Next project: a wet bridge saw for stone yards that make worktops and tiles. They get slabs standing on edge, and today two people and a crane turn them between cuts. I want one operator to take a slab at 75 degrees or steeper, have it flat within 40 seconds, then cut it lengthwise, crosswise and at 45 degrees without lifting it again. Slabs go up to 3,200 x 2,000 mm and 3 tonnes, stone up to 170 mm thick. It must take standard blades up to 600 mm with a 50 mm bore. Cutting travel at least 7 m/min, strip widths true to 0.5 mm, and the operator has to see where the cut will fall before it starts.

The halls are small. Whatever stands on the floor gets a plot 6.5 m wide and 5 m deep. Parts may overhang, and hoses trail, up to 1 m into the aisles at front and back. The roof beams are at 3.3 m. Keep the whole machine under 9 tonnes. Supply is 400 V three-phase with 24.5 kW connected at most, and water at 3 bar, of which the blade wants 4.5 m³/h. Expect stone slurry on everything.

We'll build 60 a year, and each may cost us 25,000 euros, so be careful with anything clever. You know our trade: we weld, machine and assemble, and a foundry nearby pours for us. The longest mill takes 3 m and the lathe 600 mm between centres. I'm not buying new machines for this.

**Design reasoning**

## What the slab and the hall demand

The heavy case is not the cut. At 1,470 rpm a 420 mm blade runs at 32.3 m/s, so 18.5 kW gives 18,500 / 32.3 = 570 N at the rim. A 600 mm blade pushes less. The heavy case is raising 3 t from flat: 29.4 kN, 0.8 m from a hinge, is 23.5 kN m before the table's own weight.

The hall sets the layout, and slurry rules out open guides.

## Who moves: slab, bridge or blade

| Choice | Alternative | Why it loses |
|---|---|---|
| Bridge travels over a standing table | Table travels under a fixed bridge | A slab turned for cross cuts is 3.2 m deep and needs 6.4 m of floor; the plot has 5 |
| Table turns | Head turns | Diagonals need two axes in step, so servo drives, which the cost aim won't carry |
| Welded steel walls | Concrete walls, 5 x 1.28 x 0.18 m | 2.8 t each against about 1.25 t; the saw would pass 11 t |
| Head in a cage of four columns round the beam | Slide on the beam's front | 7.6 kN of head, some 0.3 m off the beam's middle, twists it with 2.3 kN m |
| One motor and a cross shaft | A motor at each end | A second drive, and a fault can skew the bridge |

The walls stand 5,100 apart. The deck's diagonal is 3,774 and the walls' feet leave 4,720, so it turns freely. Feed is 3,700 along X and the bridge travels 3,900 along Y.

## A 4.8 m bridge from a 3 m mill

The beam is a cast-iron box, 300 x 345 with 25 mm sides. It is made in lengths of 2,740 and 2,040, joined inside by eight M20 bolts and two dowels. With about 1,150 kg of carriage and head at mid-span it sags 11,280 x 5,100³ / (48 x 110,000 x 5.0e8) = 0.6 mm. That is vertical, and the blade runs 5 mm into the slats anyway.

The rail beams are also split, at 2,768 and 2,128, and meet in a rib. They stand on levelling bolts, so the welded walls need no machined top.

Size 35 profile rails carry bridge and carriage. With the head at one end, a truck bears about 20 kN, or 10 kN a block against a rating of 49.5. Roll-up bands over steel guards keep slurry off rails and racks.

## Keeping both ends of the bridge level

A 35 mm shaft joins two pinions 4,944 apart. If the side away from the motor drags with 200 N, it twists 7.2 N m / 2,384 N m/rad = 0.003 rad, or 0.11 mm at the rack. A magnetic tape gives the position. A line laser on the left truck, in the blade's plane, shows the cut.

## Force on each axis

| Axis | Needs | Gets |
|---|---|---|
| Feed | about 1 kN: cut, drag and starting | 280 N m / 0.036 m = 7.8 kN |
| Bridge | under 1 kN to step 3 t | 350 N m / 0.036 m = 9.7 kN |
| Lift | about 770 kg = 7.6 kN | 50 mm bore at 100 bar: 19.6 kN |
| Spindle | 120 N m from the motor | coupling rated 450 N m |
| Tilt | about 34 kN m, flat | 2 x 85.5 kN x 0.223 m = 38.1 kN m |

Both travel drives are size 090 worm reducers, more than the force asks. One size serves both, and its 35 mm bore takes the shafts directly.

## A spindle the lathe can turn

From blade nut to belt pulley the spindle would be 975 long. Two shafts of 477 and 472 with a jaw coupling fit the lathe. Each runs in two 60 mm angular-contact bearings in its own housing, and one milled lane sets the housings at the same height. Four SPB belts at 1:1 reach up to the motor, which sits on top of the cage, clear of the water.

## Standing the slab up

Two 80 mm cylinders push almost flat under the table, where their lever is shortest, so the start of the lift sizes them. Beyond about 60 degrees the load passes over the hinge and pulls on the rods, hence load-holding valves on both ports, which the model still lacks. Each 40 mm hinge pin takes 80 kN in double shear, about 33 MPa. Bending governs: 40 kN x 25.5 mm makes about 165 MPa, and the pin's steel must be chosen for it. At 85 degrees the lowest corner would pass 11 mm above the floor. That can crush a foot, so two pressure mats, 14 thick, lie along the table's front and stop the tilt while anyone stands on them. To clear them, a stop tube in each cylinder ends the tilt at 80 degrees, where the lowest corner, then that of a stowed peg, is still 36 mm up.

The deck turns by hand on a taper-bearing pivot and four rollers. A sprung taper pin locks it every 45 degrees. A cut 1.6 m off centre loads the pin with 570 x 1.6 / 0.67 = 1.36 kN; the 1:5 taper turns a tenth of that, 136 N, into push-out, and the spring holds 200 N. Oil draws the pin. With the deck stood up, 3 t only 0.1 m to one side puts 29.4 x 0.1 / 0.67 = 4.4 kN on the pin, or 440 N of push-out, and on a taper alone the slab could swing round and fall. So the pin's nose is tapered for 6 mm only and straight beyond, with 0.1 mm of play all round. A side load backs it out by 1 mm at most; then the straight end bears, at 4,400 / (24.6 x 6) = 30 MPa, and nothing pushes it further.

## Pieces, materials and processes at 60 a year

| Pieces | Material | Process | What it asks of the shape |
|---|---|---|---|
| Walls, table frames | S235 | sawn tube, laser- or plasma-cut plate, welded | flat panels, straight saw cuts |
| Beams, trucks, carriage sides, housings | cast iron | sand cast, milled | raised seats, cored rooms, lengths under 3 m |
| Carriage roof, head plates | S235 | sawn or plasma-cut, milled | flat, with shallow seats only |
| Spindle shafts | 42CrMo4 | turned, ground | under 600 long |
| Columns, bushes | chromed shafting, phosphor bronze | ground; turned | plain round |
| Lock pin and bushes | stainless 420 | turned, hardened, ground | one short taper, then straight |
| Covers, cabinet | DC01, S235 | laser, bent | open folds |
| Hood front | aluminium A356 | sand cast | drafted ribs |
| Slats | pine | sawn | replaceable, screws sunk 25 |

At this volume patterns pay for themselves, but press tools don't. Bought parts are rails, reducers, motors, cylinders, power pack, bearings, chains, floor mats and switchgear. Cut edges on covers and plates would cut hands even when painted, so they are broken by 0.4 mm before painting.

## Cables and hoses

Mains, water, oil and control lines run from a trough on the right wall through a chain of radius 250 to the bridge. A second chain, radius 180, runs behind the beam to the carriage; that is 7.5 times the 24 mm motor cable. The cabinet rides on the right truck.

## Building and servicing it

Anchor the walls, level and screw down the rail beams, then build up the table. Bolt the bridge together, lower it onto its blocks, and close the carriage round it. Columns, head plates, spindle and motor follow, then electrics and covers, and the floor mats last. Paired castings are dowelled after alignment and stay pairs. Blocks, racks, hinges and spindle housings have grease nipples; a hand pump oils the columns. The blade changes from the front.

## Check against the brief

| Target | Verdict |
|---|---|
| 3,200 x 2,000 slab | Met: 3,700 x 3,900 travel |
| 170 thick, 600 blade | Met: 300 - 102 (belt guard) - 5 = 193, on a 50 seat; the operating instructions have the nozzle re-aimed first. The upper trip collar must also go 90 down, or the blade can reach 35 into the deck's steel |
| 3 t, 75 degrees | To be tested: 80 degrees, but only 12% torque in hand, from which friction in cylinders and pins has still to be taken; 3 t must lie within about 140 of the table's middle |
| Flat in 40 s | To be tested: raising takes 4.56 l at 9 l/min = 30 s; lowering takes 3.12 l, 21 s at full flow, but flow controls will set it, and they are not drawn yet |
| Long, cross and 45 degree cuts | Met. At 45 degrees the feed ends about 13 mm short of the left corner of a full-size slab (420 blade); a half turn puts that corner at 1,838 on the right, where the feed reaches 1,920, and the operating instructions call for it |
| One operator | To be tested: the loaded deck is turned by hand, and the push it takes is to be worked out first |
| 7 m/min | Met: 1,400 rpm / 40 x 0.226 m = 7.9 |
| 0.5 mm strips | To be tested, once the plays are added up: 0.24 in the teeth as drawn and 0.11 of twist leave 0.15 for reducer, columns and blade |
| Cut line visible | Met with the head parked at the right; at the left end its hood shades the laser |
| Plot 6.5 x 5 m | To be measured once plug and hoses are laid, as the floor leaves nothing to spare: 5.0 along the walls, 6.4 over drive and power pack, 6.5 with plug and floor hoses; a cabinet 1,000 wide would swing its door 0.09 past the side, 1.83 m above the floor, where no overhang is allowed, so it is 900 wide and the open door stays 0.01 inside |
| 1 m aisles | Met: about 0.65 at the front, 0.31 at the rear |
| 3.3 m roof | Met: 2,995, head up and belts at full take-up |
| 9 t | To be weighed: estimate 8.7; if it comes out over 9, the walls' 8 mm panels must get thinner |
| 24.5 kW | To be checked: the ratings add up to 18.5 + 3 + 1.5 + 1.1 + 0.24 = 24.3; motor losses come on top and make it about 27, so the PLC runs pump, feed and bridge one at a time while the blade turns. That leaves at most (18.5 + 3) / 0.9 + 0.24 = 24.1, if the bought motors reach 90% efficiency |
| 4.5 m³/h at 3 bar | To be tested: the 10 mm nozzle alone takes 1.3 bar, and the loss in hoses and 16 mm fittings must be worked out against the 1.7 left |
| Slurry | To be tested: rails, racks and bearings are covered, but the table's rollers and track run in it |
| 25,000 euros | Not costed, which must come before release; welded walls, worm drives without servos and a hand-turned deck serve it |

Weak spots, both still open:

- The track and pivot seats are to be faced after welding, but the welded deck and tilt frame are too large for our machines. That work must go out; the buyer has yet to say whether it may.
- The hood front's screws, the rail beams' hold-down screws and the bridge's M20 bolts bear on cast skin. They need cut seats, as the trucks' block screws have.

design.py (build123d, millimetres) builds the pieces and their assembly, and ends with product, the parts list, where each made piece names the folder of its shop programs. Part 1 of 7:

FILE: design.py
"""Bridge saw for stone slabs: two walls, a travelling bridge, a four-column head and a tilting, turning table."""

import math
from functools import cache, reduce
from itertools import product as combinations
from operator import mul

from build123d import *


def pair(v):
    return [-v, v]


def row(count, pitch):
    return [(k - (count - 1) / 2) * pitch for k in range(count)]


def spots(x=0, y=0, z=0):
    """A place for each combination of the coordinates; each is a number or a list."""
    return [Pos(*p) for p in combinations(*(v if isinstance(v, list) else [v] for v in (x, y, z)))]


def around(circle, count, first=45, z=0):
    return [Rot(0, 0, first + k * 360 / count) * Pos(circle / 2, 0, z) for k in range(count)]


# Turns that point a piece's +z the named way.
DOWN, RIGHT, LEFT, FRONT, REAR = Rot(180, 0, 0), Rot(0, 90, 0), Rot(0, -90, 0), Rot(90, 0, 0), Rot(-90, 0, 0)
QUARTER, ABOUT = Rot(0, 0, 90), Rot(0, 0, 180)
BOTH_WAYS = [ABOUT, Rot(0, 0, 0)]
STANDING, HANGING = (Align.CENTER, Align.CENTER, Align.MIN), (Align.CENTER, Align.CENTER, Align.MAX)

# ---------------------------------------------------------------- sizes

BRIDGE_Y, HEAD_X, TABLE_Y = -50, -210, -350
BRIDGE_TRAVEL, FEED_TRAVEL, LIFT_DOWN, LIFT_UP, TILT = 3900, 3700, 155, 195, 80
OVERRUN = 5  # the lift switches trip so far before the cylinder ends; the blade is then 5 deep in the slats
FEED_MIDDLE, BUFFER_GAP = 70, 10  # the feed lies off centre, so that the raised hood clears the laser
FEED_ENDS = [FEED_MIDDLE + x for x in pair(FEED_TRAVEL / 2)]

# Screws and fits
CLEARANCE = {4: 4.5, 6: 6.6, 8: 9, 10: 11, 12: 13.5, 16: 17.5, 20: 22}  # ISO 273, medium
CAP_HEAD = {4: (7, 3), 6: (10, 5), 8: (13, 6), 10: (16, 8), 12: (18, 10), 16: (24, 14)}  # ISO 4762: head, key
BUTTON_HEAD = {6: (10.5, 3.3, 4), 8: (14, 4.4, 5)}  # ISO 7380: head, height, key
HEXAGON = {12: (18, 7.5, 10.8), 16: (24, 10, 14.8), 20: (30, 12.5, 18)}  # ISO 4017, 4032: flats, head, nut
INSERT_NUT = {4: (7, 3.2, 5), 6: (10, 5.2, 7), 12: (18, 10.8, 14.4)}  # ISO 10511: flats, hexagon, height
SUNK_HEAD = 2.24  # ISO 10642: head over thread
RUNNING, PRESS, LEAD_IN, CUT_PLAY = 0.05, 0.09, 1, 2
CLOSING_IN = 0.08  # a bush loses so much of its bore when it is pressed in
DOWEL_D, DOWEL_L = 12, 50
SPOT_FACE, SPOT_DEPTH = {8: 18, 12: 24}, 2  # DIN 974-1: seats for screw heads, cut through the cast skin
EDGE_BREAK = 0.4  # taken off the cut edges that a hand meets, before painting; not drawn
TOOLING_HOLE, TOOLING_HOLES = 6, spots(pair(150), pair(140))  # hold wide plates down on the mill
GREASE_WAY, LONG_WAY, OUTLET_D, GREASE_Z = 4, 5, 3, 9  # drilled ways from the nipples, and their height over a sole

# Walls
SPAN, WALL_L, WALL_H, WALL_T = 5100, 5000, 1280, 180
FOOT_W, FOOT_KNEE, FOOT_H = 380, 195, 350
TUNNEL_W, TUNNEL_TOP_W, TUNNEL_H = 230, 160, 65
END_T, RIB_T, PANEL_T, SKIRT_T, SKIRT_R, TOP_BAR_T, SOLE_T = 10, 8, 8, 6, 12, 25, 15
WALL_TUBE_H, TUBE_WALL, SILL_Z = 100, 8, 325
POST_Y, POST_W, RECESS = 800, 180, 25
FORK_Y, FORK_Z, FORK_W, FORK_H, FORK_WALL = 440, 790, 200, 100, 5  # sleeves for a fork lift
POCKET_Y, POCKET_W, ANCHOR_X, SOLE_W = 2110, 140, 130, 320
WELD_GAP = 0.5
WALL_VENT_D, WALL_VENT = 20, Pos(60, 1210)
INNER_L = WALL_L - 2 * END_T
PANEL_Z = SILL_Z + WALL_TUBE_H
PANEL_H = WALL_H - TOP_BAR_T - WALL_TUBE_H - PANEL_Z
END_POST_Y = (INNER_L - WALL_TUBE_H) / 2
END_PANEL_W = INNER_L / 2 - WALL_TUBE_H - POST_Y - POST_W / 2
LONG_SKIRT_L, SHORT_SKIRT_L = POCKET_Y - POCKET_W / 2 - WELD_GAP, INNER_L / 2 - POCKET_Y - POCKET_W / 2
FOOT_RIB_Y = [*row(3, 1000), *pair(POCKET_Y - (POCKET_W + RIB_T) / 2), *pair(POCKET_Y + (POCKET_W + RIB_T) / 2)]
FOOT_SLOPE = (FOOT_H - FOOT_KNEE) / (FOOT_W / 2 - WALL_T / 2)
SKIRT = [(FOOT_W / 2, 0), (FOOT_W / 2, FOOT_KNEE), (WALL_T / 2 + SKIRT_T, FOOT_H - SKIRT_T * FOOT_SLOPE)]
TROUGH_W, TROUGH_H, TROUGH_L, TROUGH_T, TROUGH_R, TROUGH_Y, TROUGH_Z = 220, 80, 1550, 3, 4, -1850, 1170  # two lengths
TROUGH_END = TROUGH_Y + 2 * TROUGH_L
TROUGH = [(0, TROUGH_H), (0, 0), (TROUGH_W, 0), (TROUGH_W, TROUGH_H)]

# Rail beams; x points outboard
RAIL_BEAM_Z, RAIL_BEAM_L, RAIL_BEAM_W, RAIL_BEAM_H, RAIL_FLANGE, RAIL_WEB, RAIL_RIB = 1300, 4900, 160, 195, 25, 22, 44
RAIL_RIB_Y = sorted([*row(8, 640), *pair((RAIL_BEAM_L - RAIL_RIB) / 2)])
WAY_Z = RAIL_BEAM_Z + RAIL_BEAM_H
JACK_Y = [RAIL_RIB_Y[0], *RAIL_RIB_Y[2:-2], RAIL_RIB_Y[-1]]
JOINT_Y, JOINT_GAP = JACK_Y[4], 4  # each beam is two lengths that meet in a rib, to suit the gantry mill
JACK_X, HOLD_DOWN_X, HOLD_DOWN_OFFSET, PACKER_L = 55, 60, 75, 50  # the packers are ground on fitting, once the beam is level
HOLD_DOWN_Y = sorted([*(y - math.copysign(HOLD_DOWN_OFFSET, y) for y in JACK_Y), JOINT_Y + HOLD_DOWN_OFFSET])
JACKS, HOLD_DOWNS = spots(pair(JACK_X), JACK_Y), spots(pair(HOLD_DOWN_X), HOLD_DOWN_Y)
ACCESS_D = 25  # lets an M16 cap screw and its driver through
GUARD_T, GUARD_H, GUARD_SCREW_Z = 10, 75, 12.5
GUARD_SCREWS = row(6, 900)
STOP_W, STOP_L, STOP_H, STOP_SINK, STOP_SINK_D, Y_STOP_Y = 40, 80, 45, 12, 18, 2310
STOP_SCREWS = spots(0, [40, 66])
BUFFER_X, BUFFER_Z, BUFFER_D, BUFFER_L = -22, 26, 40, 30
CAP_T, CAP_Z, CAP_H, CAP_TOP_H, CAP_SCREW_X, CAP_SCREW_Z = 3, 1318, 226, 40, 66, 1533
STATION_Y, STATION = -1790, (200, 96, 75)  # push buttons for the table
TAPE_L, TAPE_W, TAPE_T, TAPE_Z = 4700, 10, 1.5, 1538
FLAG_W, FLAG_H, FLAG_T, FLAG_SCREW_Z, FLAG_HOLES = 60, 42, 12, 1513, spots(pair(18))

# Profile rails and blocks of size 35
RAIL_W, RAIL_H, RAIL_WAIST, RAIL_PITCH, RAIL_SINK = 34, 29, 25, 80, 12
BLOCK_L, BLOCK_W, BLOCK_H, BLOCK_GAP = 112, 70, 55, 7.5
BLOCK_HOLES = spots(pair(25), pair(25))
BLOCK_PORT_X = 52  # grease enters by the top of an end cap
Y_RAIL_L, Y_RAIL_X, Y_BLOCK_Y = 4760, 35, 342
X_RAIL_L, X_RAIL_Y, X_BLOCK_X = 4560, 110, 265
RAIL_HOLES = {length: row(math.ceil(length / RAIL_PITCH), RAIL_PITCH) for length in (Y_RAIL_L, X_RAIL_L)}

# Roll-up covers: each band lies on the guards, from a truck or the carriage to a spring roller at the way's end
ROLLER_L, ROLLER_H, ROLLER_EAR, ROLLER_EAR_T, ROLLER_CHEEK = 55, 50, 20, 4, 3
ROLLER_SCREWS = spots(-ROLLER_EAR / 2, pair(66))
ROLLER_BACK_HOLES = [place * RIGHT for place in spots(ROLLER_L, pair(CAP_SCREW_X), CAP_SCREW_Z - WAY_Z)]
CLOTH_T, HEM_L, HEM_T, HEM_TAB = 0.4, 15, 3, 14
HEM_SCREWS = spots(0, pair(50), HEM_TAB / 2)

# Racks and pinions
MODULE, PRESSURE_ANGLE, BACKLASH = 3, 20, 0.12
PITCH = math.pi * MODULE
RACK_TEETH, RACK_H, FACE_W, RACK_HOLE_Z = 118, 50, 30, 20
RACK_L = RACK_TEETH * PITCH - 0.4
RACK_RUN, RACK_HOLES = row(4, RACK_TEETH * PITCH), row(9, 125)
PINION_TEETH, PINION_HUB_D, PINION_HUB_L, PINION_OFFSET = 24, 60, 22, 2
PINION_R, PINION_PIN_Z = MODULE * PINION_TEETH / 2, FACE_W + PINION_HUB_L / 2
SHAFT_D, CROSS_PIN_D, CROSS_PIN_L = 35, 10, 60
Y_RACK_X = (FACE_W - RAIL_BEAM_W) / 2
Y_PINION_X = (SPAN - RAIL_BEAM_W) / 2 + PINION_OFFSET
SHAFT_Z = WAY_Z + RACK_H - MODULE + PINION_R

# Worm gear motors of size 090 with IEC 90 motors
WORM_OFFSET, WORM_Z, GEAR_FLANGE_T, GEAR_SPIGOT_D, GEAR_HUB_D, GEAR_HUB_L, GEAR_PIN_Z, GEAR_INPUT_Y = 90, 95, 25, 85, 60, 190, 178, 142
FEED_MOTOR_L, BRIDGE_MOTOR_L, FEED_RATIO, BRIDGE_RATIO = 270, 325, 40, 80
SMALL_MOTOR_D, SMALL_BOX_X, SMALL_BOX_Z, WORM_D, WHEEL_R, WHEEL_W = 180, 95, 80, 38, 70.5, 30
GEAR_HOLES = {hand: [*spots(20 * hand, pair(116)), *spots(-85 * hand, pair(80))] for hand in (-1, 1)}
PILLOW_H, PILLOW_FOOT, PILLOW_BOLTS, PILLOW_X = 47.6, 18, 127, row(3, 2240)  # UCP207
PILLOW_SOLE, SHIM_T = (48, 167, 14), 3  # the shims are ground on fitting to set the backlash
GRUB_SCREWS = [Rot(0, 0, turn) * Pos(SHAFT_D / 2 + 6, 0, 22) * RIGHT for turn in (60, 130)]
FLANGE_UNIT_FOOT, FLANGE_UNIT_Z, FLANGE_UNIT_BOLTS = 13, 19, spots(0, pair(65))  # oval flange housing, series 207

# Bridge beam
BEAM_L, BEAM_W, BEAM_H, BEAM_Z = 4780, 300, 345, 1500
BEAM_WALL, BEAM_FLOOR, BAY, WINDOW = 25, SHAFT_Z - PILLOW_H - SHIM_T - BEAM_Z, 700, (420, 170)
BAND_T, BAND_H, LIP_H, STRIP_Z = 8, 90, 30, 1670
EAR_W, EAR_T = 490, 30
BEAM_TOP = BEAM_Z + BEAM_H
EAR_BOLTS, EAR_DOWELS = spots(0, pair(205), [1625, 1730]), spots(0, pair(205), 1780)
RELIEF_LANES, LANE_L, CAST_RELIEF = [(-160, -130), (-90, 25), (70, 90), (130, 160)], 4360, 5  # left as cast, between the seats
SPLICE_X, SPLICE_T, SPLICE_PAD_Y, EAR_PAD_Y = -BAY / 2, 40, 80, 168  # two lengths, bolted inside, to suit the gantry mill
SPLICE_BOLTS, SPLICE_DOWELS = spots(SPLICE_X, pair(97), [65, 120, 175, 280]), spots(SPLICE_X, pair(110), 230)  # 17 MPa on the pads, 7 of bending
TOP_TOOLING, FRONT_TOOLING = spots(row(7, BAY), -30), spots([bay + x for bay in row(7, BAY) for x in row(4, 100)], 0, STRIP_Z - BEAM_Z)  # hold it on the mill
STRIP_L, STRIP_H, STRIP_T, STRIP_SCREWS = 4560, 55, 12, [*row(6, 660), *pair(2260)]
DOG_X, DOG_L, DOG_H, DOG_T, DOG_GROOVE, DOG_WAIST, DOG_EAR, DOG_R = [-910, 500], 210, 90, 20, 11, 66, 50, 10
DOG_GROOVE_W = STRIP_H + 0.4
DOG_SCREWS = [Pos(x, STRIP_H / 2, DOG_GROOVE / 2) * REAR for x in pair(80)]
FEED_PINION_X, FEED_PINION_Y = -295, -15
X_RACK_Y = FEED_PINION_Y + PINION_R + RACK_H - MODULE

# Trucks; x points outboard from the rail beam's middle
TRUCK_Z = WAY_Z + BLOCK_H
TRUCK_IN, TRUCK_OUT, TRUCK_L, TRUCK_H, TRUCK_END_H, TRUCK_SHOULDER_Y = (BEAM_L - SPAN) / 2, 150, 840, 280, 205, 275
TRUCK_W, TRUCK_X = TRUCK_OUT - TRUCK_IN, (TRUCK_OUT + TRUCK_IN) / 2
TRUCK_WALL, TRUCK_ROOM_L, WELL_L, WELL_RIB_W, TRUCK_GRIP = 25, 516, 115, 30, 80
TRUCK_SCREWS = [block * hole for block in spots(Y_RAIL_X, pair(Y_BLOCK_Y), TRUCK_GRIP) for hole in BLOCK_HOLES]
TRUCK_END_X, TRUCK_END_Z = [-110, 100], [50, 160]
LID_L, LID_T = 140, 3
LID_SCREWS = spots([TRUCK_IN + TRUCK_WALL / 2, TRUCK_OUT - TRUCK_WALL / 2], Y_BLOCK_Y)
STRIKER_W, STRIKER_L, STRIKER_H = 35, 60, 40
STRIKER_HOLES = spots(0, pair(15))
Y_STRIKER_Y = Y_STOP_Y - BUFFER_L - BUFFER_GAP - (BRIDGE_TRAVEL + STRIKER_L) / 2
SENSOR, READ_HEAD_X, LIMIT_X = (30, 50, 20), 108, 122  # 1.5 off the tape, 5 off the flags
SENSOR_HOLES = spots(0, pair(17))
ADAPTER_W, ADAPTER_LOW, ADAPTER_HIGH, ADAPTER_T = 280, 108, 230, 20
ADAPTER_HOLES = spots([102, 202], pair(80))
TRAY_Y, TRAY_W, TRAY_H, TRAY_L, TRAY_WALL, TRAY_BRACKET_W, TRAY_BRACKET_T = 590, 200, 60, 4940, 6, 60, 10
TRAY_Z = TRUCK_Z + TRAY_BRACKET_T
TRAY_BRACKET = [(0, TRUCK_END_Z[1] + 25), (0, 0), (TRAY_Y + (TRAY_W - TRUCK_L) / 2, 0)]
TRAY_SCREW_X, TRAY_SCREW_Y = SPAN / 2 + TRUCK_END_X[0], [TRAY_Y - 45, TRAY_Y + 45]

# Energy chains; a clamp in each end bracket grips the cables
CHAIN_W, CHAIN_H, CHAIN_ROOM, CHAIN_PITCH = 141, 50, (125, 35), 56
CHAIN_END_L, CHAIN_END_T, CHAIN_RISE, CHAIN_SCREWS = 80, 5, CHAIN_H / 2 + 1, spots(42, pair(45))
HORN_T, HORN_SCREW_Y, CHAIN_ARM_W, CHAIN_ARM_T = 10, [142, 175], 40, 15  # plates that carry the moving ends
Y_LANES = {"mains": (178, 26), "water": (209, 28), "oil up": (235, 16), "oil down": (256, 16), "control": (277, 16)}  # x, cable
X_LANES = {"signal": (554, 10), "feed": (569, 14), "motor": (591, 24), "water": (620, 28), "oil up": (645, 16), "oil down": (663, 16)}  # y, cable
FIXED_LANES = {"laser": (500, 5), "scale": (506, 5), "bridge": (518, 14)}  # y, cable
Y_CHAIN_X, Y_CHAIN_R, Y_LOOP_Y, Y_CHAIN_LOW = 225, 250, -810, TROUGH_Z + TROUGH_T + CHAIN_RISE
X_CHAIN_Y, X_CHAIN_R, X_CHAIN_SAG, X_CHAIN_LOW = 610, 180, 18, TRAY_Z + TRAY_WALL + CHAIN_RISE  # the radius is 7.5 times the motor cable
X_CHAIN_X, X_KNEE_X, X_ANCHOR_X, X_LOOP_Z, Y_LOOP_Z = 90, -385, 1100, 2135, Y_CHAIN_LOW + 2 * Y_CHAIN_R

# Carriage; y from the beam's middle
CARRIAGE_L, CHEEK_Y, CHEEK_T, CHEEK_Z, CHEEK_H = 750, 190, 22, 1410, 530
ROOF_Z, ROOF_T = BEAM_TOP + BLOCK_H, 30
TIE_W, TIE_X, TIE_Z = 100, 320, 1435
ROOF_SCREW_X, ROOF_DOWEL_X, TIE_SCREW_X = [*pair(60), *pair(330)], pair(285), pair(30)
CHEEK_GRIP = CHEEK_T - SPOT_DEPTH
CHEEK_SCREWS = [*spots(ROOF_SCREW_X, ROOF_Z + ROOF_T / 2 - CHEEK_Z, CHEEK_GRIP), *spots([tie + x for tie in pair(TIE_X) for x in TIE_SCREW_X], TIE_Z - CHEEK_Z, CHEEK_GRIP)]
CHEEK_DOWELS = spots(ROOF_DOWEL_X, ROOF_Z + ROOF_T / 2 - CHEEK_Z, CHEEK_T)
ROOF_DOWELS, ROOF_DOWEL_DEPTH = [turn * at * REAR for turn in BOTH_WAYS for at in spots(ROOF_DOWEL_X, CHEEK_Y, ROOF_T / 2)], DOWEL_L - CHEEK_T + 6
ROOF_SINK, ROOF_SINK_D, ROOF_SKIN, ROOF_SKIN_L = 10, 15, 2, 380  # the underside keeps its skin between the blocks' seats
COLUMN_X, COLUMN_Y, COLUMN_D, BOSS_R, BOSS_CROWN = 180, 255, 70, 60, 58
BUSH_D, BUSH_L, BUSH_FLANGE_D, BUSH_FLANGE_T, WIPER_T = 82, 70, 100, 14, 7
BOSS_BORE, BUSH_SEAT_L = 76, BUSH_L + 2
COLUMNS = spots(pair(COLUMN_X), pair(COLUMN_Y))
OILER_X, OILER_Z, OILER = -345, 1795, (60, 150, 70)
CHEEK_TOOLING = [spots(pair(100), y) for y in ([110, 225], [360, 420])]  # each four hold a cheek while its other half is milled
OIL_Z, OIL_OUTLET_Z, OIL_FITTING_L = CHEEK_Z + CHEEK_H - BUSH_L / 2, 1845, 16  # oil enters the upper bush and runs down to the lower
OIL_PORTS = spots(pair(COLUMN_X), OIL_Z - CHEEK_Z, COLUMN_Y + BOSS_CROWN - CHEEK_Y)
JUNCTION, JUNCTION_AT = (90, 100, 45), Pos(60, 0, ROOF_Z + ROOF_T)
FEED_SWITCH_X, LIFT_SWITCH_Z = pair(75), [1705, 1775]
DOG_STOP_X = [end + x + math.copysign(DOG_L, x) for end, x in zip(FEED_ENDS, FEED_SWITCH_X)]  # screws that keep the dogs within the travel
X_STOP_X = CARRIAGE_L / 2 - FEED_ENDS[0] + BUFFER_GAP + BUFFER_L
X_STRIKER_X = [x - end for x, end in zip(pair(X_STOP_X - BUFFER_L - BUFFER_GAP - STRIKER_W / 2), FEED_ENDS)]

# Head
HEAD_PLATE_T, LOWER_Z, UPPER_Z, HEAD_REAR_Y, SOCKET = 40, 1150, 2275, 330, 10
SOCKET_D = COLUMN_D + 1.5  # each column lines up in its bushes before its bolts are tightened
COVER_W, COVER_FLAT_W, COVER_Y, COVER_CORNER_Y, COVER_EDGE_Y, SHEET_T, SHEET_R = 520, 260, -410, -340, -240, 2, 3
COVER = [(-COVER_W / 2, COVER_EDGE_Y), (-COVER_W / 2, COVER_CORNER_Y), (-COVER_FLAT_W / 2, COVER_Y),
         (COVER_FLAT_W / 2, COVER_Y), (COVER_W / 2, COVER_CORNER_Y), (COVER_W / 2, COVER_EDGE_Y)]
HEAD_TOP = UPPER_Z + HEAD_PLATE_T
COLUMN_Z = LOWER_Z + HEAD_PLATE_T - SOCKET
COLUMN_L = UPPER_Z + SOCKET - COLUMN_Z
PLATE_MIDDLES = [LOWER_Z + HEAD_PLATE_T / 2, UPPER_Z + HEAD_PLATE_T / 2]
COVER_SCREWS = [Pos(-COVER_W / 2, -315) * LEFT, Pos(COVER_W / 2, -315) * RIGHT]
BELT_GUARD_W, BELT_GUARD_D, BELT_GUARD_EAR, BELT_GUARD_Z, BELT_GUARD_H = 230, 150, 40, 950, 1765
BELT_GUARD = [(BELT_GUARD_W / 2 + BELT_GUARD_EAR, SHEET_T), (BELT_GUARD_W / 2, SHEET_T), (BELT_GUARD_W / 2, BELT_GUARD_D),
              (-BELT_GUARD_W / 2, BELT_GUARD_D), (-BELT_GUARD_W / 2, SHEET_T), (-BELT_GUARD_W / 2 - BELT_GUARD_EAR, SHEET_T)]
BELT_GUARD_SCREW_X = pair(BELT_GUARD_W / 2 + 25)
CLEVIS_W, CLEVIS_D, CLEVIS_H, CLEVIS_PIN_Z, CLEVIS_SLOT, CLEVIS_FLOOR, CLEVIS_PAD = 80, 55, 70, 45, 31, 17, 8
CLEVIS_HOLES, CLEVIS_SET = spots(pair(28), pair(16)), Pos(28, 0, CLEVIS_PIN_Z) * FRONT
LIFT_Y, LIFT_PIN_Z = -(CHEEK_Y + CHEEK_T + CLEVIS_PAD + CLEVIS_PIN_Z), 1455
LIFT_RAM = dict(bore=50, rod=30, closed=630, tube=60, pin=25, eye_w=30, neck=29, base=70, piston=45, gland=95, port=25)
TILT_RAM = dict(bore=80, rod=45, closed=760, tube=95, pin=35, eye_w=46, neck=39, base=36, piston=90, gland=70, port=29)  # 26 of the piston is a stop tube
CIRCLIP = {25: (23.9, 1.2, 1.3), 35: (33, 1.5, 1.6), 40: (37.5, 1.75, 1.85)}  # DIN 471: groove, clip, groove's width
PIN_PLAY, PIN_HEAD_T = 0.2, 8

# Main motor, IEC 180M B3, and its SPB belts
SPINDLE_Z, BELT_CENTRES = 1050, 1524
MOTOR_H, MOTOR_A, MOTOR_B, MOTOR_C, MOTOR_D, MOTOR_E, MOTOR_AC, MOTOR_L, MOTOR_FOOT = 180, 279, 241, 121, 48, 110, 356, 580, 20
MOTOR_SHOULDER, TERMINAL_X, TERMINAL_Y, TERMINAL_W = 55, 215, 150, 160
MOTOR_Y, MOTOR_Z = 335, SPINDLE_Z + BELT_CENTRES
MOTOR_PLATE_W, MOTOR_PLATE_L, MOTOR_PLATE_T, MOTOR_PLATE_Y = 500, 400, 20, 75
MOTOR_PLATE_Z = MOTOR_Z - MOTOR_H - MOTOR_PLATE_T
MOTOR_BOLTS = spots(pair(MOTOR_A / 2), [MOTOR_Y - MOTOR_C, MOTOR_Y - MOTOR_C - MOTOR_B])
STUDS, STUD_L = spots(pair(217), [-90, 185]), 180  # the motor goes 23 down to take belts, and 48 up to tension them
PULLEY_D, PULLEY_L, PULLEY_HUB_D, GROOVES = 160, 112, 85, 4
GROOVE_PITCH, GROOVE_EDGE, GROOVE_W, GROOVE_ABOVE, GROOVE_BELOW, GROOVE_ANGLE, BELT_H = 19, 12.5, 14, 3.5, 14, 34, 13  # ISO 4183 SPB
GROOVE_Z = [PULLEY_L - GROOVE_EDGE - k * GROOVE_PITCH for k in range(GROOVES)]
PULLEY_RIM_Z = GROOVE_Z[-1] - GROOVE_EDGE
KEY_W, KEY_H, KEY_SEAT, HUB_KEYWAY = 14, 9, 5.5, 3.8  # DIN 6885
END_WASHER_D, END_WASHER_T = 65, 8

# Spindle: two like bearing housings, each with z inward from its outer face
HOUSING_Y, HOUSING_L, HOUSING_W = [-395, 315], 150, 160
HOUSING_SEAT = 1  # one lane, milled under the lower plate, takes both
HOUSING_TOP = LOWER_Z + HOUSING_SEAT - SPINDLE_Z
HOUSING_SCREW_X, HOUSING_SCREW_Z, HOUSING_DOWEL_DEPTH = pair(60), [30, 120], 20
FOOT_DOWELS, FOOT_DOWEL_DEPTH = [at * REAR for at in spots(HOUSING_SCREW_X, HOUSING_TOP, HOUSING_L / 2)], HOUSING_DOWEL_DEPTH + 6
HOUSING_NIPPLE = Pos(HOUSING_W / 2, 10, HOUSING_L / 2) * RIGHT
BEARING_D, BEARING_OD, BEARING_W, CAP_SPIGOT, CAP_FLANGE, CAP_D, CAP_BOLTS = 60, 110, 22, 5, 15, 155, 132  # 7212 B
COLLAR_D, TAIL_D, SPINDLE_TUBE_D, SPINDLE_TUBE_WALL = 70, 50, 108, 4
NOSE_SEAL, TAIL_SEAL, TAIL_BOSS = (COLLAR_D, 90, 10), (TAIL_D, 72, 8), 15  # DIN 3760
CAP_LIP_D, CAP_LIP_H, SLINGER_D, SLINGER_L, LABYRINTH = 102, 8, 116, 20, 1  # the slinger turns over the cap's lip
SPINDLE_MIDDLE, COUPLING_GAP, COUPLING_HUB = (HOUSING_Y[1] - HOUSING_Y[0]) / 2, 26, 50
BEARING_Z = [CAP_SPIGOT, HOUSING_L - CAP_SPIGOT - BEARING_W]
SPACER_L = BEARING_Z[1] - BEARING_Z[0] - BEARING_W  # the bearings stand back to back on two spacers that are ground as a pair
LOCKNUT_Z, LOCK_THREAD_L, RELIEF, FINE_PITCH = HOUSING_L - CAP_SPIGOT, 16, 5, 2
TAIL_END = SPINDLE_MIDDLE - COUPLING_GAP / 2
BLADE_D, BLADE_BORE, BLADE_T, KERF, SEGMENTS = 420, 50, 3, 4, 28
BEARING_SEAT, BLADE_SEAT, PULLEY_SEAT, TAIL_SEAT = BEARING_D + 0.01, BLADE_BORE - 0.02, MOTOR_D - 0.02, TAIL_D - 0.02  # k5, and three g6
TOMMY_D = 10  # a pin spanner holds the inner flange while the blade nut is turned
FLANGE_D, INNER_FLANGE_T, OUTER_FLANGE_T, FLANGE_Z = 180, 30, 25, -48
BLADE_Z = FLANGE_Z - INNER_FLANGE_T - BLADE_T
NOSE_SEAT_L, NOSE_CONE_L, NOSE_THREAD, NOSE_THREAD_L, BLADE_NUT_T = 52, 7, 42, 30, 24
PULLEY_Z = HOUSING_Y[1] - MOTOR_Y
FLANGE_KEY, PULLEY_KEY, COUPLING_KEY = (25, FLANGE_Z - 16, BLADE_BORE), (90, PULLEY_Z - MOTOR_E / 2, MOTOR_D), (40, TAIL_END - 25, TAIL_D)  # length, z, shaft
BLADE_Y = HOUSING_Y[0] + BLADE_Z + BLADE_T / 2

# Hood, about the spindle; it takes blades up to 600
HOOD = [(395, -5), (395, 150), (160, 402), (-145, 402), (-415, 75), (-415, -85)]
HOOD_HEEL, HOOD_BORE = (120, -85), SLINGER_D + 6
HOOD_BACK_T, HOOD_RIM_T, HOOD_R, HOOD_DEPTH, HOOD_FRONT_T = 6, 3, 4, 104, 6
HOOD_POSTS = [Pos(370, 60), Pos(148, 378), Pos(-133, 378), Pos(-390, 20)]
HOOD_SCREW_X = [*pair(45), *pair(105)]
HOOD_HUB_R, HOOD_HUB_H, HOOD_RIBS = 100, 36, [(42, 360), (90, 330), (146, 360)]  # ribs: angle, length
FLAP_W, FLAP_H, FLAP_T, FLAP_LAP, FLAP_SCREWS = 100, 200, 12, 50, pair(30)
PIPE_D, PIPE_WALL, PIPE_R, PIPE_X, PIPE_Y, PIPE_TOP, PIPE_KNEE, PIPE_END, VALVE_X = 26.9, 2.6, 55, 305, -265, 2365, 1290, 1150, 425
PIPE_THREAD, PIPE_THREAD_L, PIPE_PITCH, VALVE_L, VALVE_TAIL, VALVE_BALL, VALVE_BORE = 26.44, 14, 1.814, 62, 30, 29, 17  # G 3/4
PIPE_PATH = [(PIPE_X, PIPE_Y, PIPE_TOP), (PIPE_X, PIPE_Y, PIPE_KNEE), (VALVE_X, BLADE_Y, PIPE_KNEE), (VALVE_X, BLADE_Y, PIPE_END)]
ELBOW_Z, ELBOW_L, NOZZLE = PIPE_TOP + 15, 60, Pos(245, BLADE_Y, 958) * Rot(0, -106, 0)
TRIP_D, TRIP_T, HOLDER_L, HOLDER_W, HOLDER_T = 56, 20, 120, 56, 30
HOLDER_SCREWS, PIPE_HOLE = spots(-72, pair(14)), 27.5
STAY_W, STAY_T, STAY_Z, STAY_SCREW_Y = 2 * (VALVE_X - HOOD[0][0]), 20, 1172, pair(21)

# Table; y from its centre
PEDESTAL_W, PEDESTAL_L, FRAME_TUBE, BASE_Z, TILT_Z = 1600, 1460, 120, 140, 298
FRAME_WALL, FRAME_CORNER = 12, 16  # EN 10210, hot-finished: the tubes that take the rams' thrust
HINGE_X, HINGE_Y, HINGE_Z, HINGE_D, HINGE_BUSH_D, HINGE_R, HINGE_LUG_T, HINGE_FORK_T = 710, -800, 225, 40, 48, 45, 50, 25
RAM_X, RAM_FOOT, RAM_HEAD, RAM_BEAM_Y, RAM_LUG_T, RAM_LUG_R = 560, (270, 60), (-460, 335), 400, 20, 37  # the stroke ends at full tilt
SIDE_PLAY = 1
TABLE_FOOT_X, TABLE_FOOT_Y, TABLE_FOOT_W, TABLE_FOOT_L, FOOT_WEB_Y, TABLE_ANCHOR = 730, 680, 280, 200, pair(25), (105, 72)
REST_X, REST_D, REST_H = 600, 50, 25
STRINGER_X, HUB_PLATE, HUB_PLATE_T = 200, (470, 400), 20
TILT_TOP = TILT_Z + FRAME_TUBE / 2
HUB_D, HUB_BORE, HUB_L, HUB_FLANGE_D, HUB_FLANGE_T, HUB_BOLTS, HUB_SEATS = 180, 126, 140, 300, 25, 260, [22, 98]
CAP_GROOVE_Z, CAP_GROOVE_W, CAP_BEAD = 10, 5, 0.7  # the end cap snaps on
TAPER_D, TAPER_OD, TAPER_T, TAPER_B, TAPER_C = 80, 140, 28.25, 26, 22  # 30216
PIVOT_SEAL, PIVOT_FLANGE_D, PIVOT_FLANGE_T, PIVOT_BOLTS, PIVOT_SPIGOT, PIVOT_THREAD_L = (100, 140, 12), 220, 30, 170, 80, 22
HUB_Z = TILT_TOP + HUB_PLATE_T + HUB_FLANGE_T - HUB_L
DECK_W, DECK_L, DECK_Z, DECK_TUBE_W, DECK_TUBE_H, DECK_WALL = 3200, 2000, 515, 80, 120, 8
JOIST_PITCH, NOGGING_X = (DECK_L - DECK_TUBE_W) / 5, 700
TRACK_D, TRACK_BORE, TRACK_T, CENTRE_PLATE, DOUBLER_L = 1480, 1240, 15, 420, 1660
FACING, TRACK_LANE = 5, 40  # the track and the seats of hub and pivot are faced so deep after welding
TRACK_Z, DECK_TOP = DECK_Z - TRACK_T, DECK_Z + DECK_TUBE_H
WHEEL_D, WHEEL_L, WHEEL_CIRCLE, WHEEL_SHOULDER = 72, 29, 1440, 0.8  # stud track rollers 72
ECCENTRIC_D, ECCENTRIC_L, WHEEL_STUD, WHEEL_STUD_L, WHEEL_NUT_T = 28, 22, 24, 49.5, 12  # each is turned up to the track and locked
WHEEL_POST_W, WHEEL_POST_T, WHEEL_POST_TOP, WHEEL_Z = 80, 25, 28, TRACK_Z - WHEEL_D / 2
INDEX_CIRCLE, INDEX_ANGLE, INDEX_HOLES, INDEX_STROKE = 1340, -72, 8, 18  # a spring seats the pin, and oil draws it
INDEX_BODY_D, INDEX_BODY_H, INDEX_FLANGE_D, INDEX_FLANGE_T, INDEX_SEAT_T, INDEX_BOLTS = 70, 102, 120, 10, 15, around(96, 4)
INDEX_D, INDEX_PISTON_D, INDEX_ROOM_H, INDEX_PLAY, INDEX_WIPER_T = 30, 40, 62, 0.03, 5
INDEX_PORT_FACE = 20  # ISO 9974-1: the flat on which the M10 x 1 fitting seals
INDEX_COLLAR_T, INDEX_PISTON_Z, INDEX_PISTON_L = 5, 42, 14  # heights over the seat, locked
INDEX_SEALS, CORD, CORD_GROOVE = [(INDEX_PISTON_D, 47), (INDEX_D, 88)], 3, (4.15, 2.5)  # O-rings: bore, height; groove: width, depth
SEAL_LEAD_L, SEAL_LEAD_ANGLE = 3, 20  # ISO 3601-2: lead-in for an O-ring, its edges rounded
INDEX_BUSH_D, INDEX_BUSH_L, INDEX_CONE_D, INDEX_CONE_L, INDEX_TAPER = 40, TRACK_T + FACING, 26, 15, 1 / 5
INDEX_TAPER_L, INDEX_END_PLAY = 6, 0.2  # beyond the taper the pin is straight, so that no side load can push it out
INDEX_MOUTH_Z = TRACK_Z - FACING - TILT_TOP - INDEX_SEAT_T
INDEX_SPRING_L, SPRING_D, SPRING_WIRE, SPRING_COILS, SPRING_FREE = 80, 22, 3.2, 14, 100  # 200 N seated
HOME_CIRCLE, HOME_ANGLE, HOME_CAM_D, HOME_CAM_L = 1200, -108, 30, 70
SWITCH_BRACKET, SWITCH_HOLE_Y, SWITCH_REACH, SWITCH_GAP = (40, 126, 10), 104, 34, 4
SLAT_W, SLAT_T, SLAT_R, SLAT_SINK, SLAT_SINK_D = 120, 60, 3, 25, 20
SLAT_X = [middle + side for middle in row(12, 268.5) for side in pair(62)]
SLAT_SCREW_Y = pair(1.5 * JOIST_PITCH)
SOCKET_X, SOCKET_W, SOCKET_T, SOCKET_H, PEG_STOP_Z, PEG_STOP_L = 720, 140, 40, 120, 15, 40
PEG_W, PEG_T, PEG_L, PEG_FORK_W, PEG_FORK_L = 100, 25, 260, 26, 120
PACK_X, PACK_Y, PACK = 3140, 1800, (440, 640, 420)
PACK_VALVES_Y, PACK_ANCHORS = 200, spots(pair(PACK[0] / 2 + 80))
PACK_BOX, PACK_BOX_AT = (70, 140, 90), Pos(-175, 0, PACK[2])
PACK_GLANDS, PACK_GLAND_H = [*spots(0, [0, 30, -50]), Pos(-22, 55), Pos(0, 55), *spots(22, [55, 30, 5])], 20
PLUG_D, HOSE_COUPLING_D = 112, 54
FLOOR_MAT, FLOOR_MAT_REAR = (1600, 1000, 14), -1290  # two pressure mats along the table's front stop the tilt
PLUGS = [Pos(x, y, d / 2) * RIGHT for x, y, d in ((3330, 1420, PLUG_D), (3150, 1360, HOSE_COUPLING_D))]

# Cabinet and operator panel: depth, width, height; each opens toward its own +x
CABINET, CABINET_X, CABINET_Y, BOX_FLOOR_T = (248, 900, 686), -25, 250, 5  # the open door stays within the plot
BOX_FRAME_W, BOX_FRAME_T, DOOR_T, DOOR_GASKET_W, GASKET_T, GASKET_GAP = 20, 6, 3, 10, 6, 4  # the sponge gaskets are squeezed by a third
CABINET_SCREWS = spots([-100, 50], pair(180))
DOOR_RIB, DOOR_RIB_L, DOOR_RIB_Y = 20, 800, pair(305)
KNUCKLE_D, KNUCKLE_L, LEAF_T, DOOR_PIN_D = 14, 40, 3, 8
DOOR_HINGES = spots(-CABINET[1] / 2 - KNUCKLE_D / 2 - 1, pair(240), GASKET_GAP + DOOR_T + LEAF_T)
LATCHES = spots(CABINET[1] / 2 - 45, pair(240), GASKET_GAP + DOOR_T)
LATCH_GRIP, LATCH_SQUARE = GASKET_GAP + DOOR_T + BOX_FRAME_T, 7
CHASSIS, CHASSIS_T, CHASSIS_BOSS_L, CHASSIS_SCREWS = (840, 520), 4, 18, spots(pair(408), pair(240))
DEVICE_BASE, DEVICE_EAR = 4, 14
DEVICES = {  # width, height, depth, and places on the chassis
    "Main breaker": ((105, 165, 90), spots(340, 150)),
    "Contactor": ((75, 125, 115), spots([220, 130, 40, -50], 170)),
    "Branch breaker": ((45, 90, 85), spots([130, 75, 20, -35], 10)),
    "Overload relay": ((70, 80, 100), spots(220, 10)),
    "Inverter": ((110, 200, 150), spots([-200, -340], 140)),
    "PLC": ((150, 100, 85), spots(-320, -130)),
    "Safety relay": ((45, 110, 115), spots([-180, -5], -130)),
    "Power supply": ((60, 130, 115), spots(-90, -130)),
    "Terminal strip": ((300, 50, 45), spots(200, -150)),
}
GLANDS = {"motor": 40, "feed": 25, "signal": 25, "bridge": 25, "scale": 16, "laser": 16, "mains": 40, "control": 25, "limit": 16, "panel": 40}
GLAND_H, GLAND_PLAY, VENT_D, FAN, FAN_AT = 32, 0.5, 104, (120, 120, 30), (20, 540)
PANEL, PANEL_X, PANEL_Y, PANEL_TURN, PANEL_FACE_T = (147, 450, 320), -40, -967, 194, 4
ARM, ARM_WALL, ARM_L, ARM_Z, ARM_FLANGE_T, ARM_SCREW_Y = 60, 5, 720, 55, 12, pair(110)
FACE_SCREWS = [*spots(pair((PANEL[1] - BOX_FRAME_W) / 2), row(3, 135)), *spots(pair(75), pair((PANEL[2] - BOX_FRAME_W) / 2))]
SCREEN, SCREEN_AT, METER, METER_AT = (170, 90, 35), Pos(0, 84), (66, 66, 45), Pos(-150, 95)
BUTTON_D, BUTTON_HOLE, BUTTONS, STOP_BUTTON = 22, 22.3, [*spots([-140, -40, 60], [-5, -60, -115]), Pos(150, -15)], Pos(150, -105)  # IEC 60947, 22 mm

# Laser housing, seen from the front, about its knob
LASER_X, LASER_Z, LASER_BACK_T, LASER_DIP = -2365, 1590, 6, 20
LASER_RIM = [(90, 175), (-92, 168), (-92, -60), (-32, -315)]
LASER_TOE, LASER_AT = (128, -300), Pos(35, -200)
LASER_PIN_D, LASER_PIN_L = 6, 20  # two pins inside the rim keep the cover from turning
LASER_PINS = spots(LASER_RIM[1][0] + SHEET_T + PIN_PLAY + LASER_PIN_D / 2, [-40, 150])

# ---------------------------------------------------------------- frames of the groups

WALLS = spots(pair(SPAN / 2))
SIDES = [wall * turn for wall, turn in zip(WALLS, BOTH_WAYS)]  # left, right
BRIDGE, HEAD, TABLE = Pos(0, BRIDGE_Y), Pos(HEAD_X, BRIDGE_Y), Pos(0, TABLE_Y)
TRUCKS = [BRIDGE * side * Pos(0, 0, TRUCK_Z) for side in SIDES]
Y_WAYS = [side * Pos(Y_RAIL_X, 0, WAY_Z) * QUARTER for side in SIDES]
X_WAYS = spots(0, pair(X_RAIL_Y), BEAM_TOP)
X_BLOCKS = spots(pair(X_BLOCK_X), pair(X_RAIL_Y))
Y_STOPS = [Pos(BUFFER_X, y) * turn for y, turn in zip(pair(Y_STOP_Y), BOTH_WAYS)]
X_STOPS = [Pos(x, BUFFER_X) * turn * ABOUT * QUARTER for x, turn in zip(pair(X_STOP_X), BOTH_WAYS)]
Y_STRIKERS, X_STRIKERS = spots(BUFFER_X, pair(Y_STRIKER_Y)), spots(X_STRIKER_X, BUFFER_X)
Y_ROLLERS = [QUARTER * turn * Pos(RAIL_BEAM_L / 2 - ROLLER_L) for turn in BOTH_WAYS]
X_ROLLERS = [turn * Pos(BEAM_L / 2 - ROLLER_L) for turn in BOTH_WAYS]
TRUCK_HEMS = [QUARTER * turn * Pos(TRUCK_L / 2) for turn in BOTH_WAYS]
ROOF_HEMS = [turn * Pos(CARRIAGE_L / 2) for turn in BOTH_WAYS]
# A nipple for each block, and one whose way ends over the rack; x points out of the face
TRUCK_NIPPLES = [Pos(x) * TRUCK_HEMS[end] for x, end in ((Y_RAIL_X, 0), (Y_RAIL_X, 1), (Y_RACK_X, 1))]
ROOF_NIPPLES = [*(Pos(0, y) * hem for y in pair(X_RAIL_Y) for hem in ROOF_HEMS), Pos(0, FEED_PINION_Y + PINION_R) * ROOF_HEMS[1]]
TRUCK_WAY_L, ROOF_WAY_L = TRUCK_L / 2 - Y_BLOCK_Y - BLOCK_PORT_X, CARRIAGE_L / 2 - X_BLOCK_X - BLOCK_PORT_X
WAY_MOUTH = Pos(0, 0, GREASE_Z) * RIGHT
Y_CHAIN_END = Pos(Y_CHAIN_X, TRUCK_L / 2 - CHAIN_END_L, Y_LOOP_Z - TRUCK_Z) * QUARTER  # on the right truck
X_CHAIN_END = Pos(X_CHAIN_X, X_CHAIN_Y, X_LOOP_Z)  # on the carriage
CHAIN_ANCHORS = [WALLS[1] * Pos(Y_CHAIN_X, TROUGH_END - CHAIN_END_L, Y_CHAIN_LOW) * QUARTER, BRIDGE * Pos(X_ANCHOR_X, X_CHAIN_Y, X_CHAIN_LOW)]
FLANGE_UNIT = Pos(TRUCK_OUT, 0, SHAFT_Z - TRUCK_Z) * RIGHT
FLANGE_UNIT_X = SPAN / 2 + TRUCK_OUT + FLANGE_UNIT_Z
CROSS_SHAFT = BRIDGE * Pos(0, 0, SHAFT_Z) * Rot(-math.degrees(BRIDGE_Y / PINION_R) % (360 / PINION_TEETH), 0, 0)
Y_PINIONS = [CROSS_SHAFT * Pos(-Y_PINION_X) * LEFT, CROSS_SHAFT * Pos(Y_PINION_X) * RIGHT]
BRIDGE_GEAR_X = -(SPAN / 2 + TRUCK_OUT + ADAPTER_T)
BRIDGE_GEAR = BRIDGE * Pos(BRIDGE_GEAR_X, 0, SHAFT_Z) * LEFT
FEED_GEAR = HEAD * Pos(FEED_PINION_X, FEED_PINION_Y, ROOF_Z + ROOF_T)
FEED_DROP = ROOF_Z + ROOF_T - BEAM_TOP - PINION_OFFSET
FEED_TURN = Rot(0, 0, math.degrees((HEAD_X + FEED_PINION_X) / PINION_R) % (360 / PINION_TEETH))
FEED_SHAFT = FEED_GEAR * FEED_TURN * Pos(0, 0, -FEED_DROP)
CHEEK_FACE = Pos(0, -CHEEK_Y - CHEEK_T) * FRONT  # x, height, outward
BUSH_SEATS = [Pos(0, 0, CHEEK_Z) * DOWN, Pos(0, 0, CHEEK_Z + CHEEK_H)]
CLEVIS = HEAD * CHEEK_FACE * Pos(0, LIFT_PIN_Z, CLEVIS_PAD)
LIFT = HEAD * Plane((0, LIFT_Y, LIFT_PIN_Z), x_dir=(0, 0, 1), z_dir=(0, -1, 0)).location
HOUSINGS = [HEAD * Pos(0, HOUSING_Y[0], SPINDLE_Z) * REAR * ABOUT, HEAD * Pos(0, HOUSING_Y[1], SPINDLE_Z) * FRONT]
HOUSING_SCREWS = spots(HOUSING_SCREW_X, [y - math.copysign(z, y) for y in HOUSING_Y for z in HOUSING_SCREW_Z])
HOUSING_DOWELS = spots(HOUSING_SCREW_X, [y - math.copysign(HOUSING_L / 2, y) for y in HOUSING_Y])
PULLEYS = [HEAD * Pos(0, MOTOR_Y, z) * REAR * ABOUT for z in (SPINDLE_Z, MOTOR_Z)]
HOOD_BACK = HEAD * Pos(0, COVER_Y, SPINDLE_Z) * FRONT
HOOD_SCREWS = spots(HOOD_SCREW_X, PLATE_MIDDLES[0] - SPINDLE_Z)
FLAP = Pos(HOOD[-1][0], HOOD[-1][1] + FLAP_LAP / 2, HOOD_DEPTH / 2) * LEFT
STAY_SCREWS = [Pos(HOOD[0][0], STAY_Z + STAY_T / 2 - SPINDLE_Z, COVER_Y - HOOD_BACK_T - BLADE_Y + y) * RIGHT for y in STAY_SCREW_Y]
VALVE = HEAD * Pos(PIPE_PATH[-1]) * Pos(0, 0, PIPE_THREAD_L - VALVE_L / 2)
TRIPS = spots(PIPE_X, PIPE_Y, [LIFT_SWITCH_Z[0] - LIFT_UP + OVERRUN - TRIP_T / 2, LIFT_SWITCH_Z[1] + LIFT_DOWN - OVERRUN + TRIP_T / 2])
RAM_WAY = Vector(0, *RAM_HEAD) - Vector(0, *RAM_FOOT)
RAMS = [TABLE * Plane((x, *RAM_FOOT), x_dir=RAM_WAY, z_dir=RAM_WAY.cross(Vector(1, 0, 0))).location for x in pair(RAM_X)]
INDEX_BUSHES = around(INDEX_CIRCLE, INDEX_HOLES, INDEX_ANGLE)
TRACK_TOOLING = around(INDEX_CIRCLE, INDEX_HOLES, 0)
INDEX = TABLE * Pos(INDEX_BUSHES[0].position) * Pos(0, 0, TILT_TOP + INDEX_SEAT_T)
LOCK_SWITCH = Pos(INDEX_BODY_D / 2, 0, INDEX_STROKE + INDEX_COLLAR_T / 2) * RIGHT  # it sees the pin's collar only when the pin is seated
INDEX_PORT = Pos(INDEX_BODY_D / 2 - SPOT_DEPTH, 0, INDEX_ROOM_H - 3) * RIGHT
INDEX_DRAIN = Pos(0, -INDEX_FLANGE_D / 2, INDEX_FLANGE_T / 2) * FRONT
HOME_BRACKET = TABLE * Rot(0, 0, HOME_ANGLE) * Pos((HOME_CIRCLE - HOME_CAM_D) / 2 - SWITCH_GAP - SWITCH_REACH, 0, TILT_TOP) * Plane.YZ.location
DOWN_BRACKET = TABLE * Pos(STRINGER_X, (PEDESTAL_L - FRAME_TUBE) / 2, BASE_Z + FRAME_TUBE / 2) * ABOUT
# Each roller's z points away from its post: outward at the front and rear, inward at the sides
WHEELS = [TABLE * place * way * Pos(0, 0, -WHEEL_L / 2 - WHEEL_SHOULDER) for place, way in zip(around(WHEEL_CIRCLE, 4, 0, WHEEL_Z), [turn * Plane.YZ.location for turn in BOTH_WAYS] * 2)]
SOCKETS = [TABLE * place for place in spots(pair(SOCKET_X), -DECK_L / 2, DECK_TOP - SOCKET_H)]
HUB = TABLE * Pos(0, 0, HUB_Z)
TAPER_SEATS = [HUB * Pos(0, 0, HUB_SEATS[0]) * DOWN, HUB * Pos(0, 0, HUB_SEATS[1])]
CABINET_AT = TRUCKS[1] * Pos(CABINET_X, CABINET_Y, TRUCK_H)
DOOR = CABINET_AT * Pos(CABINET[0] / 2, 0, CABINET[2] / 2) * Plane.YZ.location
CHASSIS_FACE = DOOR * Pos(0, 45, SHEET_T + CHASSIS_BOSS_L + CHASSIS_T - CABINET[0])
GLAND_AT = {  # on the cabinet
    "motor": Pos(-CABINET[0] / 2, X_LANES["motor"][0] - CABINET_Y, 42) * LEFT,
    **{name: Pos(-CABINET[0] / 2, 275 - 45 * k, 42) * LEFT for k, name in enumerate(("feed", "signal", "bridge", "scale", "laser"))},
    "mains": Pos(-30, CABINET[1] / 2, 110) * REAR,
    "control": Pos(60, CABINET[1] / 2, 50) * REAR,
    "limit": Pos(60, CABINET[1] / 2, 150) * REAR,
    "panel": Pos(-30, -CABINET[1] / 2, 40) * FRONT,
}
VENTS = [Pos(FAN_AT[0], CABINET[1] / 2, z) * REAR for z in (FAN_AT[1], FAN_AT[1] / 2)]
ARM_ROOT = TRUCKS[1] * Pos(0, -TRUCK_L / 2)
PANEL_FOOT = TRUCKS[1] * Pos(PANEL_X, PANEL_Y, ARM_Z + ARM / 2)
PANEL_AT = PANEL_FOOT * Rot(0, 0, PANEL_TURN)
PANEL_FACE = PANEL_AT * Pos(PANEL[0] / 2 + GASKET_GAP + PANEL_FACE_T, 0, PANEL[2] / 2) * Plane.YZ.location
PANEL_GLAND = Pos(15, -PANEL[1] / 2, 190) * FRONT

EARTH_STUD_L, EARTH_STUDS = 15, {
    "cabinet": CABINET_AT * Pos(60, 380, BOX_FLOOR_T),
    "door": DOOR * Pos(-370, -230, GASKET_GAP) * DOWN,
    "panel": PANEL_AT * Pos(-30, -170, BOX_FLOOR_T),
    "wall": WALLS[1] * Pos(WALL_T / 2, END_POST_Y, 620) * RIGHT,
    "table": TABLE * Pos(PEDESTAL_W / 2, 560, BASE_Z + 25) * RIGHT,
}
LASER_BACK = BRIDGE * Pos(LASER_X, -TRUCK_L / 2, LASER_Z) * FRONT
LASER_SCREWS = spots(-SPAN / 2 - TRUCK_END_X[0] - LASER_X, [TRUCK_Z + z - LASER_Z for z in TRUCK_END_Z])
LASER_FOOT = LASER_AT * Rot(0, 0, -LASER_DIP)
LASER_SIZE = (50, 40, -BLADE_Y - TRUCK_L / 2 - LASER_BACK_T)  # its foot, and its axis in the blade's plane
STATION_AT = Pos(-RAIL_WEB / 2, STATION_Y, RAIL_BEAM_H / 2) * ABOUT * Plane.YZ.location

# ---------------------------------------------------------------- sketches and features


def places(*levels):
    """Every chain of one place from each level; a level is a place or a list of places."""
    return [reduce(mul, chain, Location()) for chain in combinations(*(v if isinstance(v, list) else [v] for v in levels))]


def holes(d, depth, *levels):
    """Holes that run from each place along its -z."""
    with Locations(*places(*levels)):
        Cylinder(d / 2, depth, align=HANGING, mode=Mode.SUBTRACT)


def seats(d, depth, *levels):
    """Holes with a lead-in at the mouth."""
    holes(d, depth, *levels)
    with Locations(*places(*levels)):
        Cone(d / 2, d / 2 + LEAD_IN, LEAD_IN, align=HANGING, mode=Mode.SUBTRACT)


def spot_faced(thread, grip, heads):
    """Clearance holes in a casting, each under a cut seat for its screw's head."""
    holes(CLEARANCE[thread], grip, heads)
    holes(SPOT_FACE[thread], SPOT_DEPTH, heads, DOWN)


def tapped(thread, *levels):
    holes(thread, 2.5 * thread, *levels)


def grease_ways(length, nipples):
    """From each nipple, a way runs so far in and then down through the sole."""
    tapped(6, nipples, WAY_MOUTH)
    holes(LONG_WAY, length + OUTLET_D / 2, nipples, WAY_MOUTH)
    holes(OUTLET_D, GREASE_Z, nipples, Pos(-length), DOWN)


def inset(path, depth):
    """An open line, moved to its left."""
    ways = [(Vector(b) - Vector(a)).normalized() for a, b in zip(path, path[1:])]
    left = [Vector(-way.Y, way.X) for way in ways]
    moved = [Vector(p) + (m + n) * (depth / (1 + m.dot(n))) for p, m, n in zip(path, left[:1] + left, left + left[-1:])]
    return [(p.X, p.Y) for p in moved]


def outline(points, radii=None):
    """A closed outline; radii rounds the corners that it names by number."""
    with BuildSketch() as sketch:
        area = sum(a[0] * b[1] - a[1] * b[0] for a, b in zip(points, [*points[1:], points[0]]))
        Polygon(*(points if area > 0 else points[::-1]), align=None)
        for corner, radius in (radii or {}).items():
            fillet(sketch.vertices().sort_by_distance((*points[corner], 0))[0], radius)
    return sketch.sketch


def symmetric(half):
    return [*half, *[(-x, y) for x, y in reversed(half)]]


def folded(path, t, r):
    """The section of a folded sheet that lies left of the path."""
    radii = {}
    for k in range(1, len(path) - 1):
        outward = (Vector(path[k]) - Vector(path[k - 1])).cross(Vector(path[k + 1]) - Vector(path[k])).Z > 0
        radii[k], radii[-1 - k] = (r + t, r) if outward else (r, r + t)
    return outline([*path, *inset(path, t)[::-1]], radii)


def stepped(outside, inside=None, start=0, lead=LEAD_IN):
    """Half the section of a turned piece; each step is a diameter and the height at which it ends. Both ends are chamfered."""
    def side(steps):
        lows = [start, *[z for _, z in steps]]
        return [point for (d, high), low in zip(steps, lows) for point in ((d / 2, low), (d / 2, high))]

    end = outside[-1][1]
    with BuildSketch(Plane.XZ) as half:
        Polygon(*side(outside), *side(inside or [(0, end)])[::-1], align=None)
        chamfer([v for v in half.vertices() if v.X > lead and min(abs(v.Y - start), abs(v.Y - end)) < 0.001], lead)
    return half.sketch


def turned(outside, inside=None, start=0, lead=LEAD_IN):
    with BuildPart() as piece:
        revolve(stepped(outside, inside, start, lead), Axis.Z)
    return piece.part


def ring(bore, d, length, lead=0.5):
    return turned([(d, length)], [(bore, length)], lead=lead)
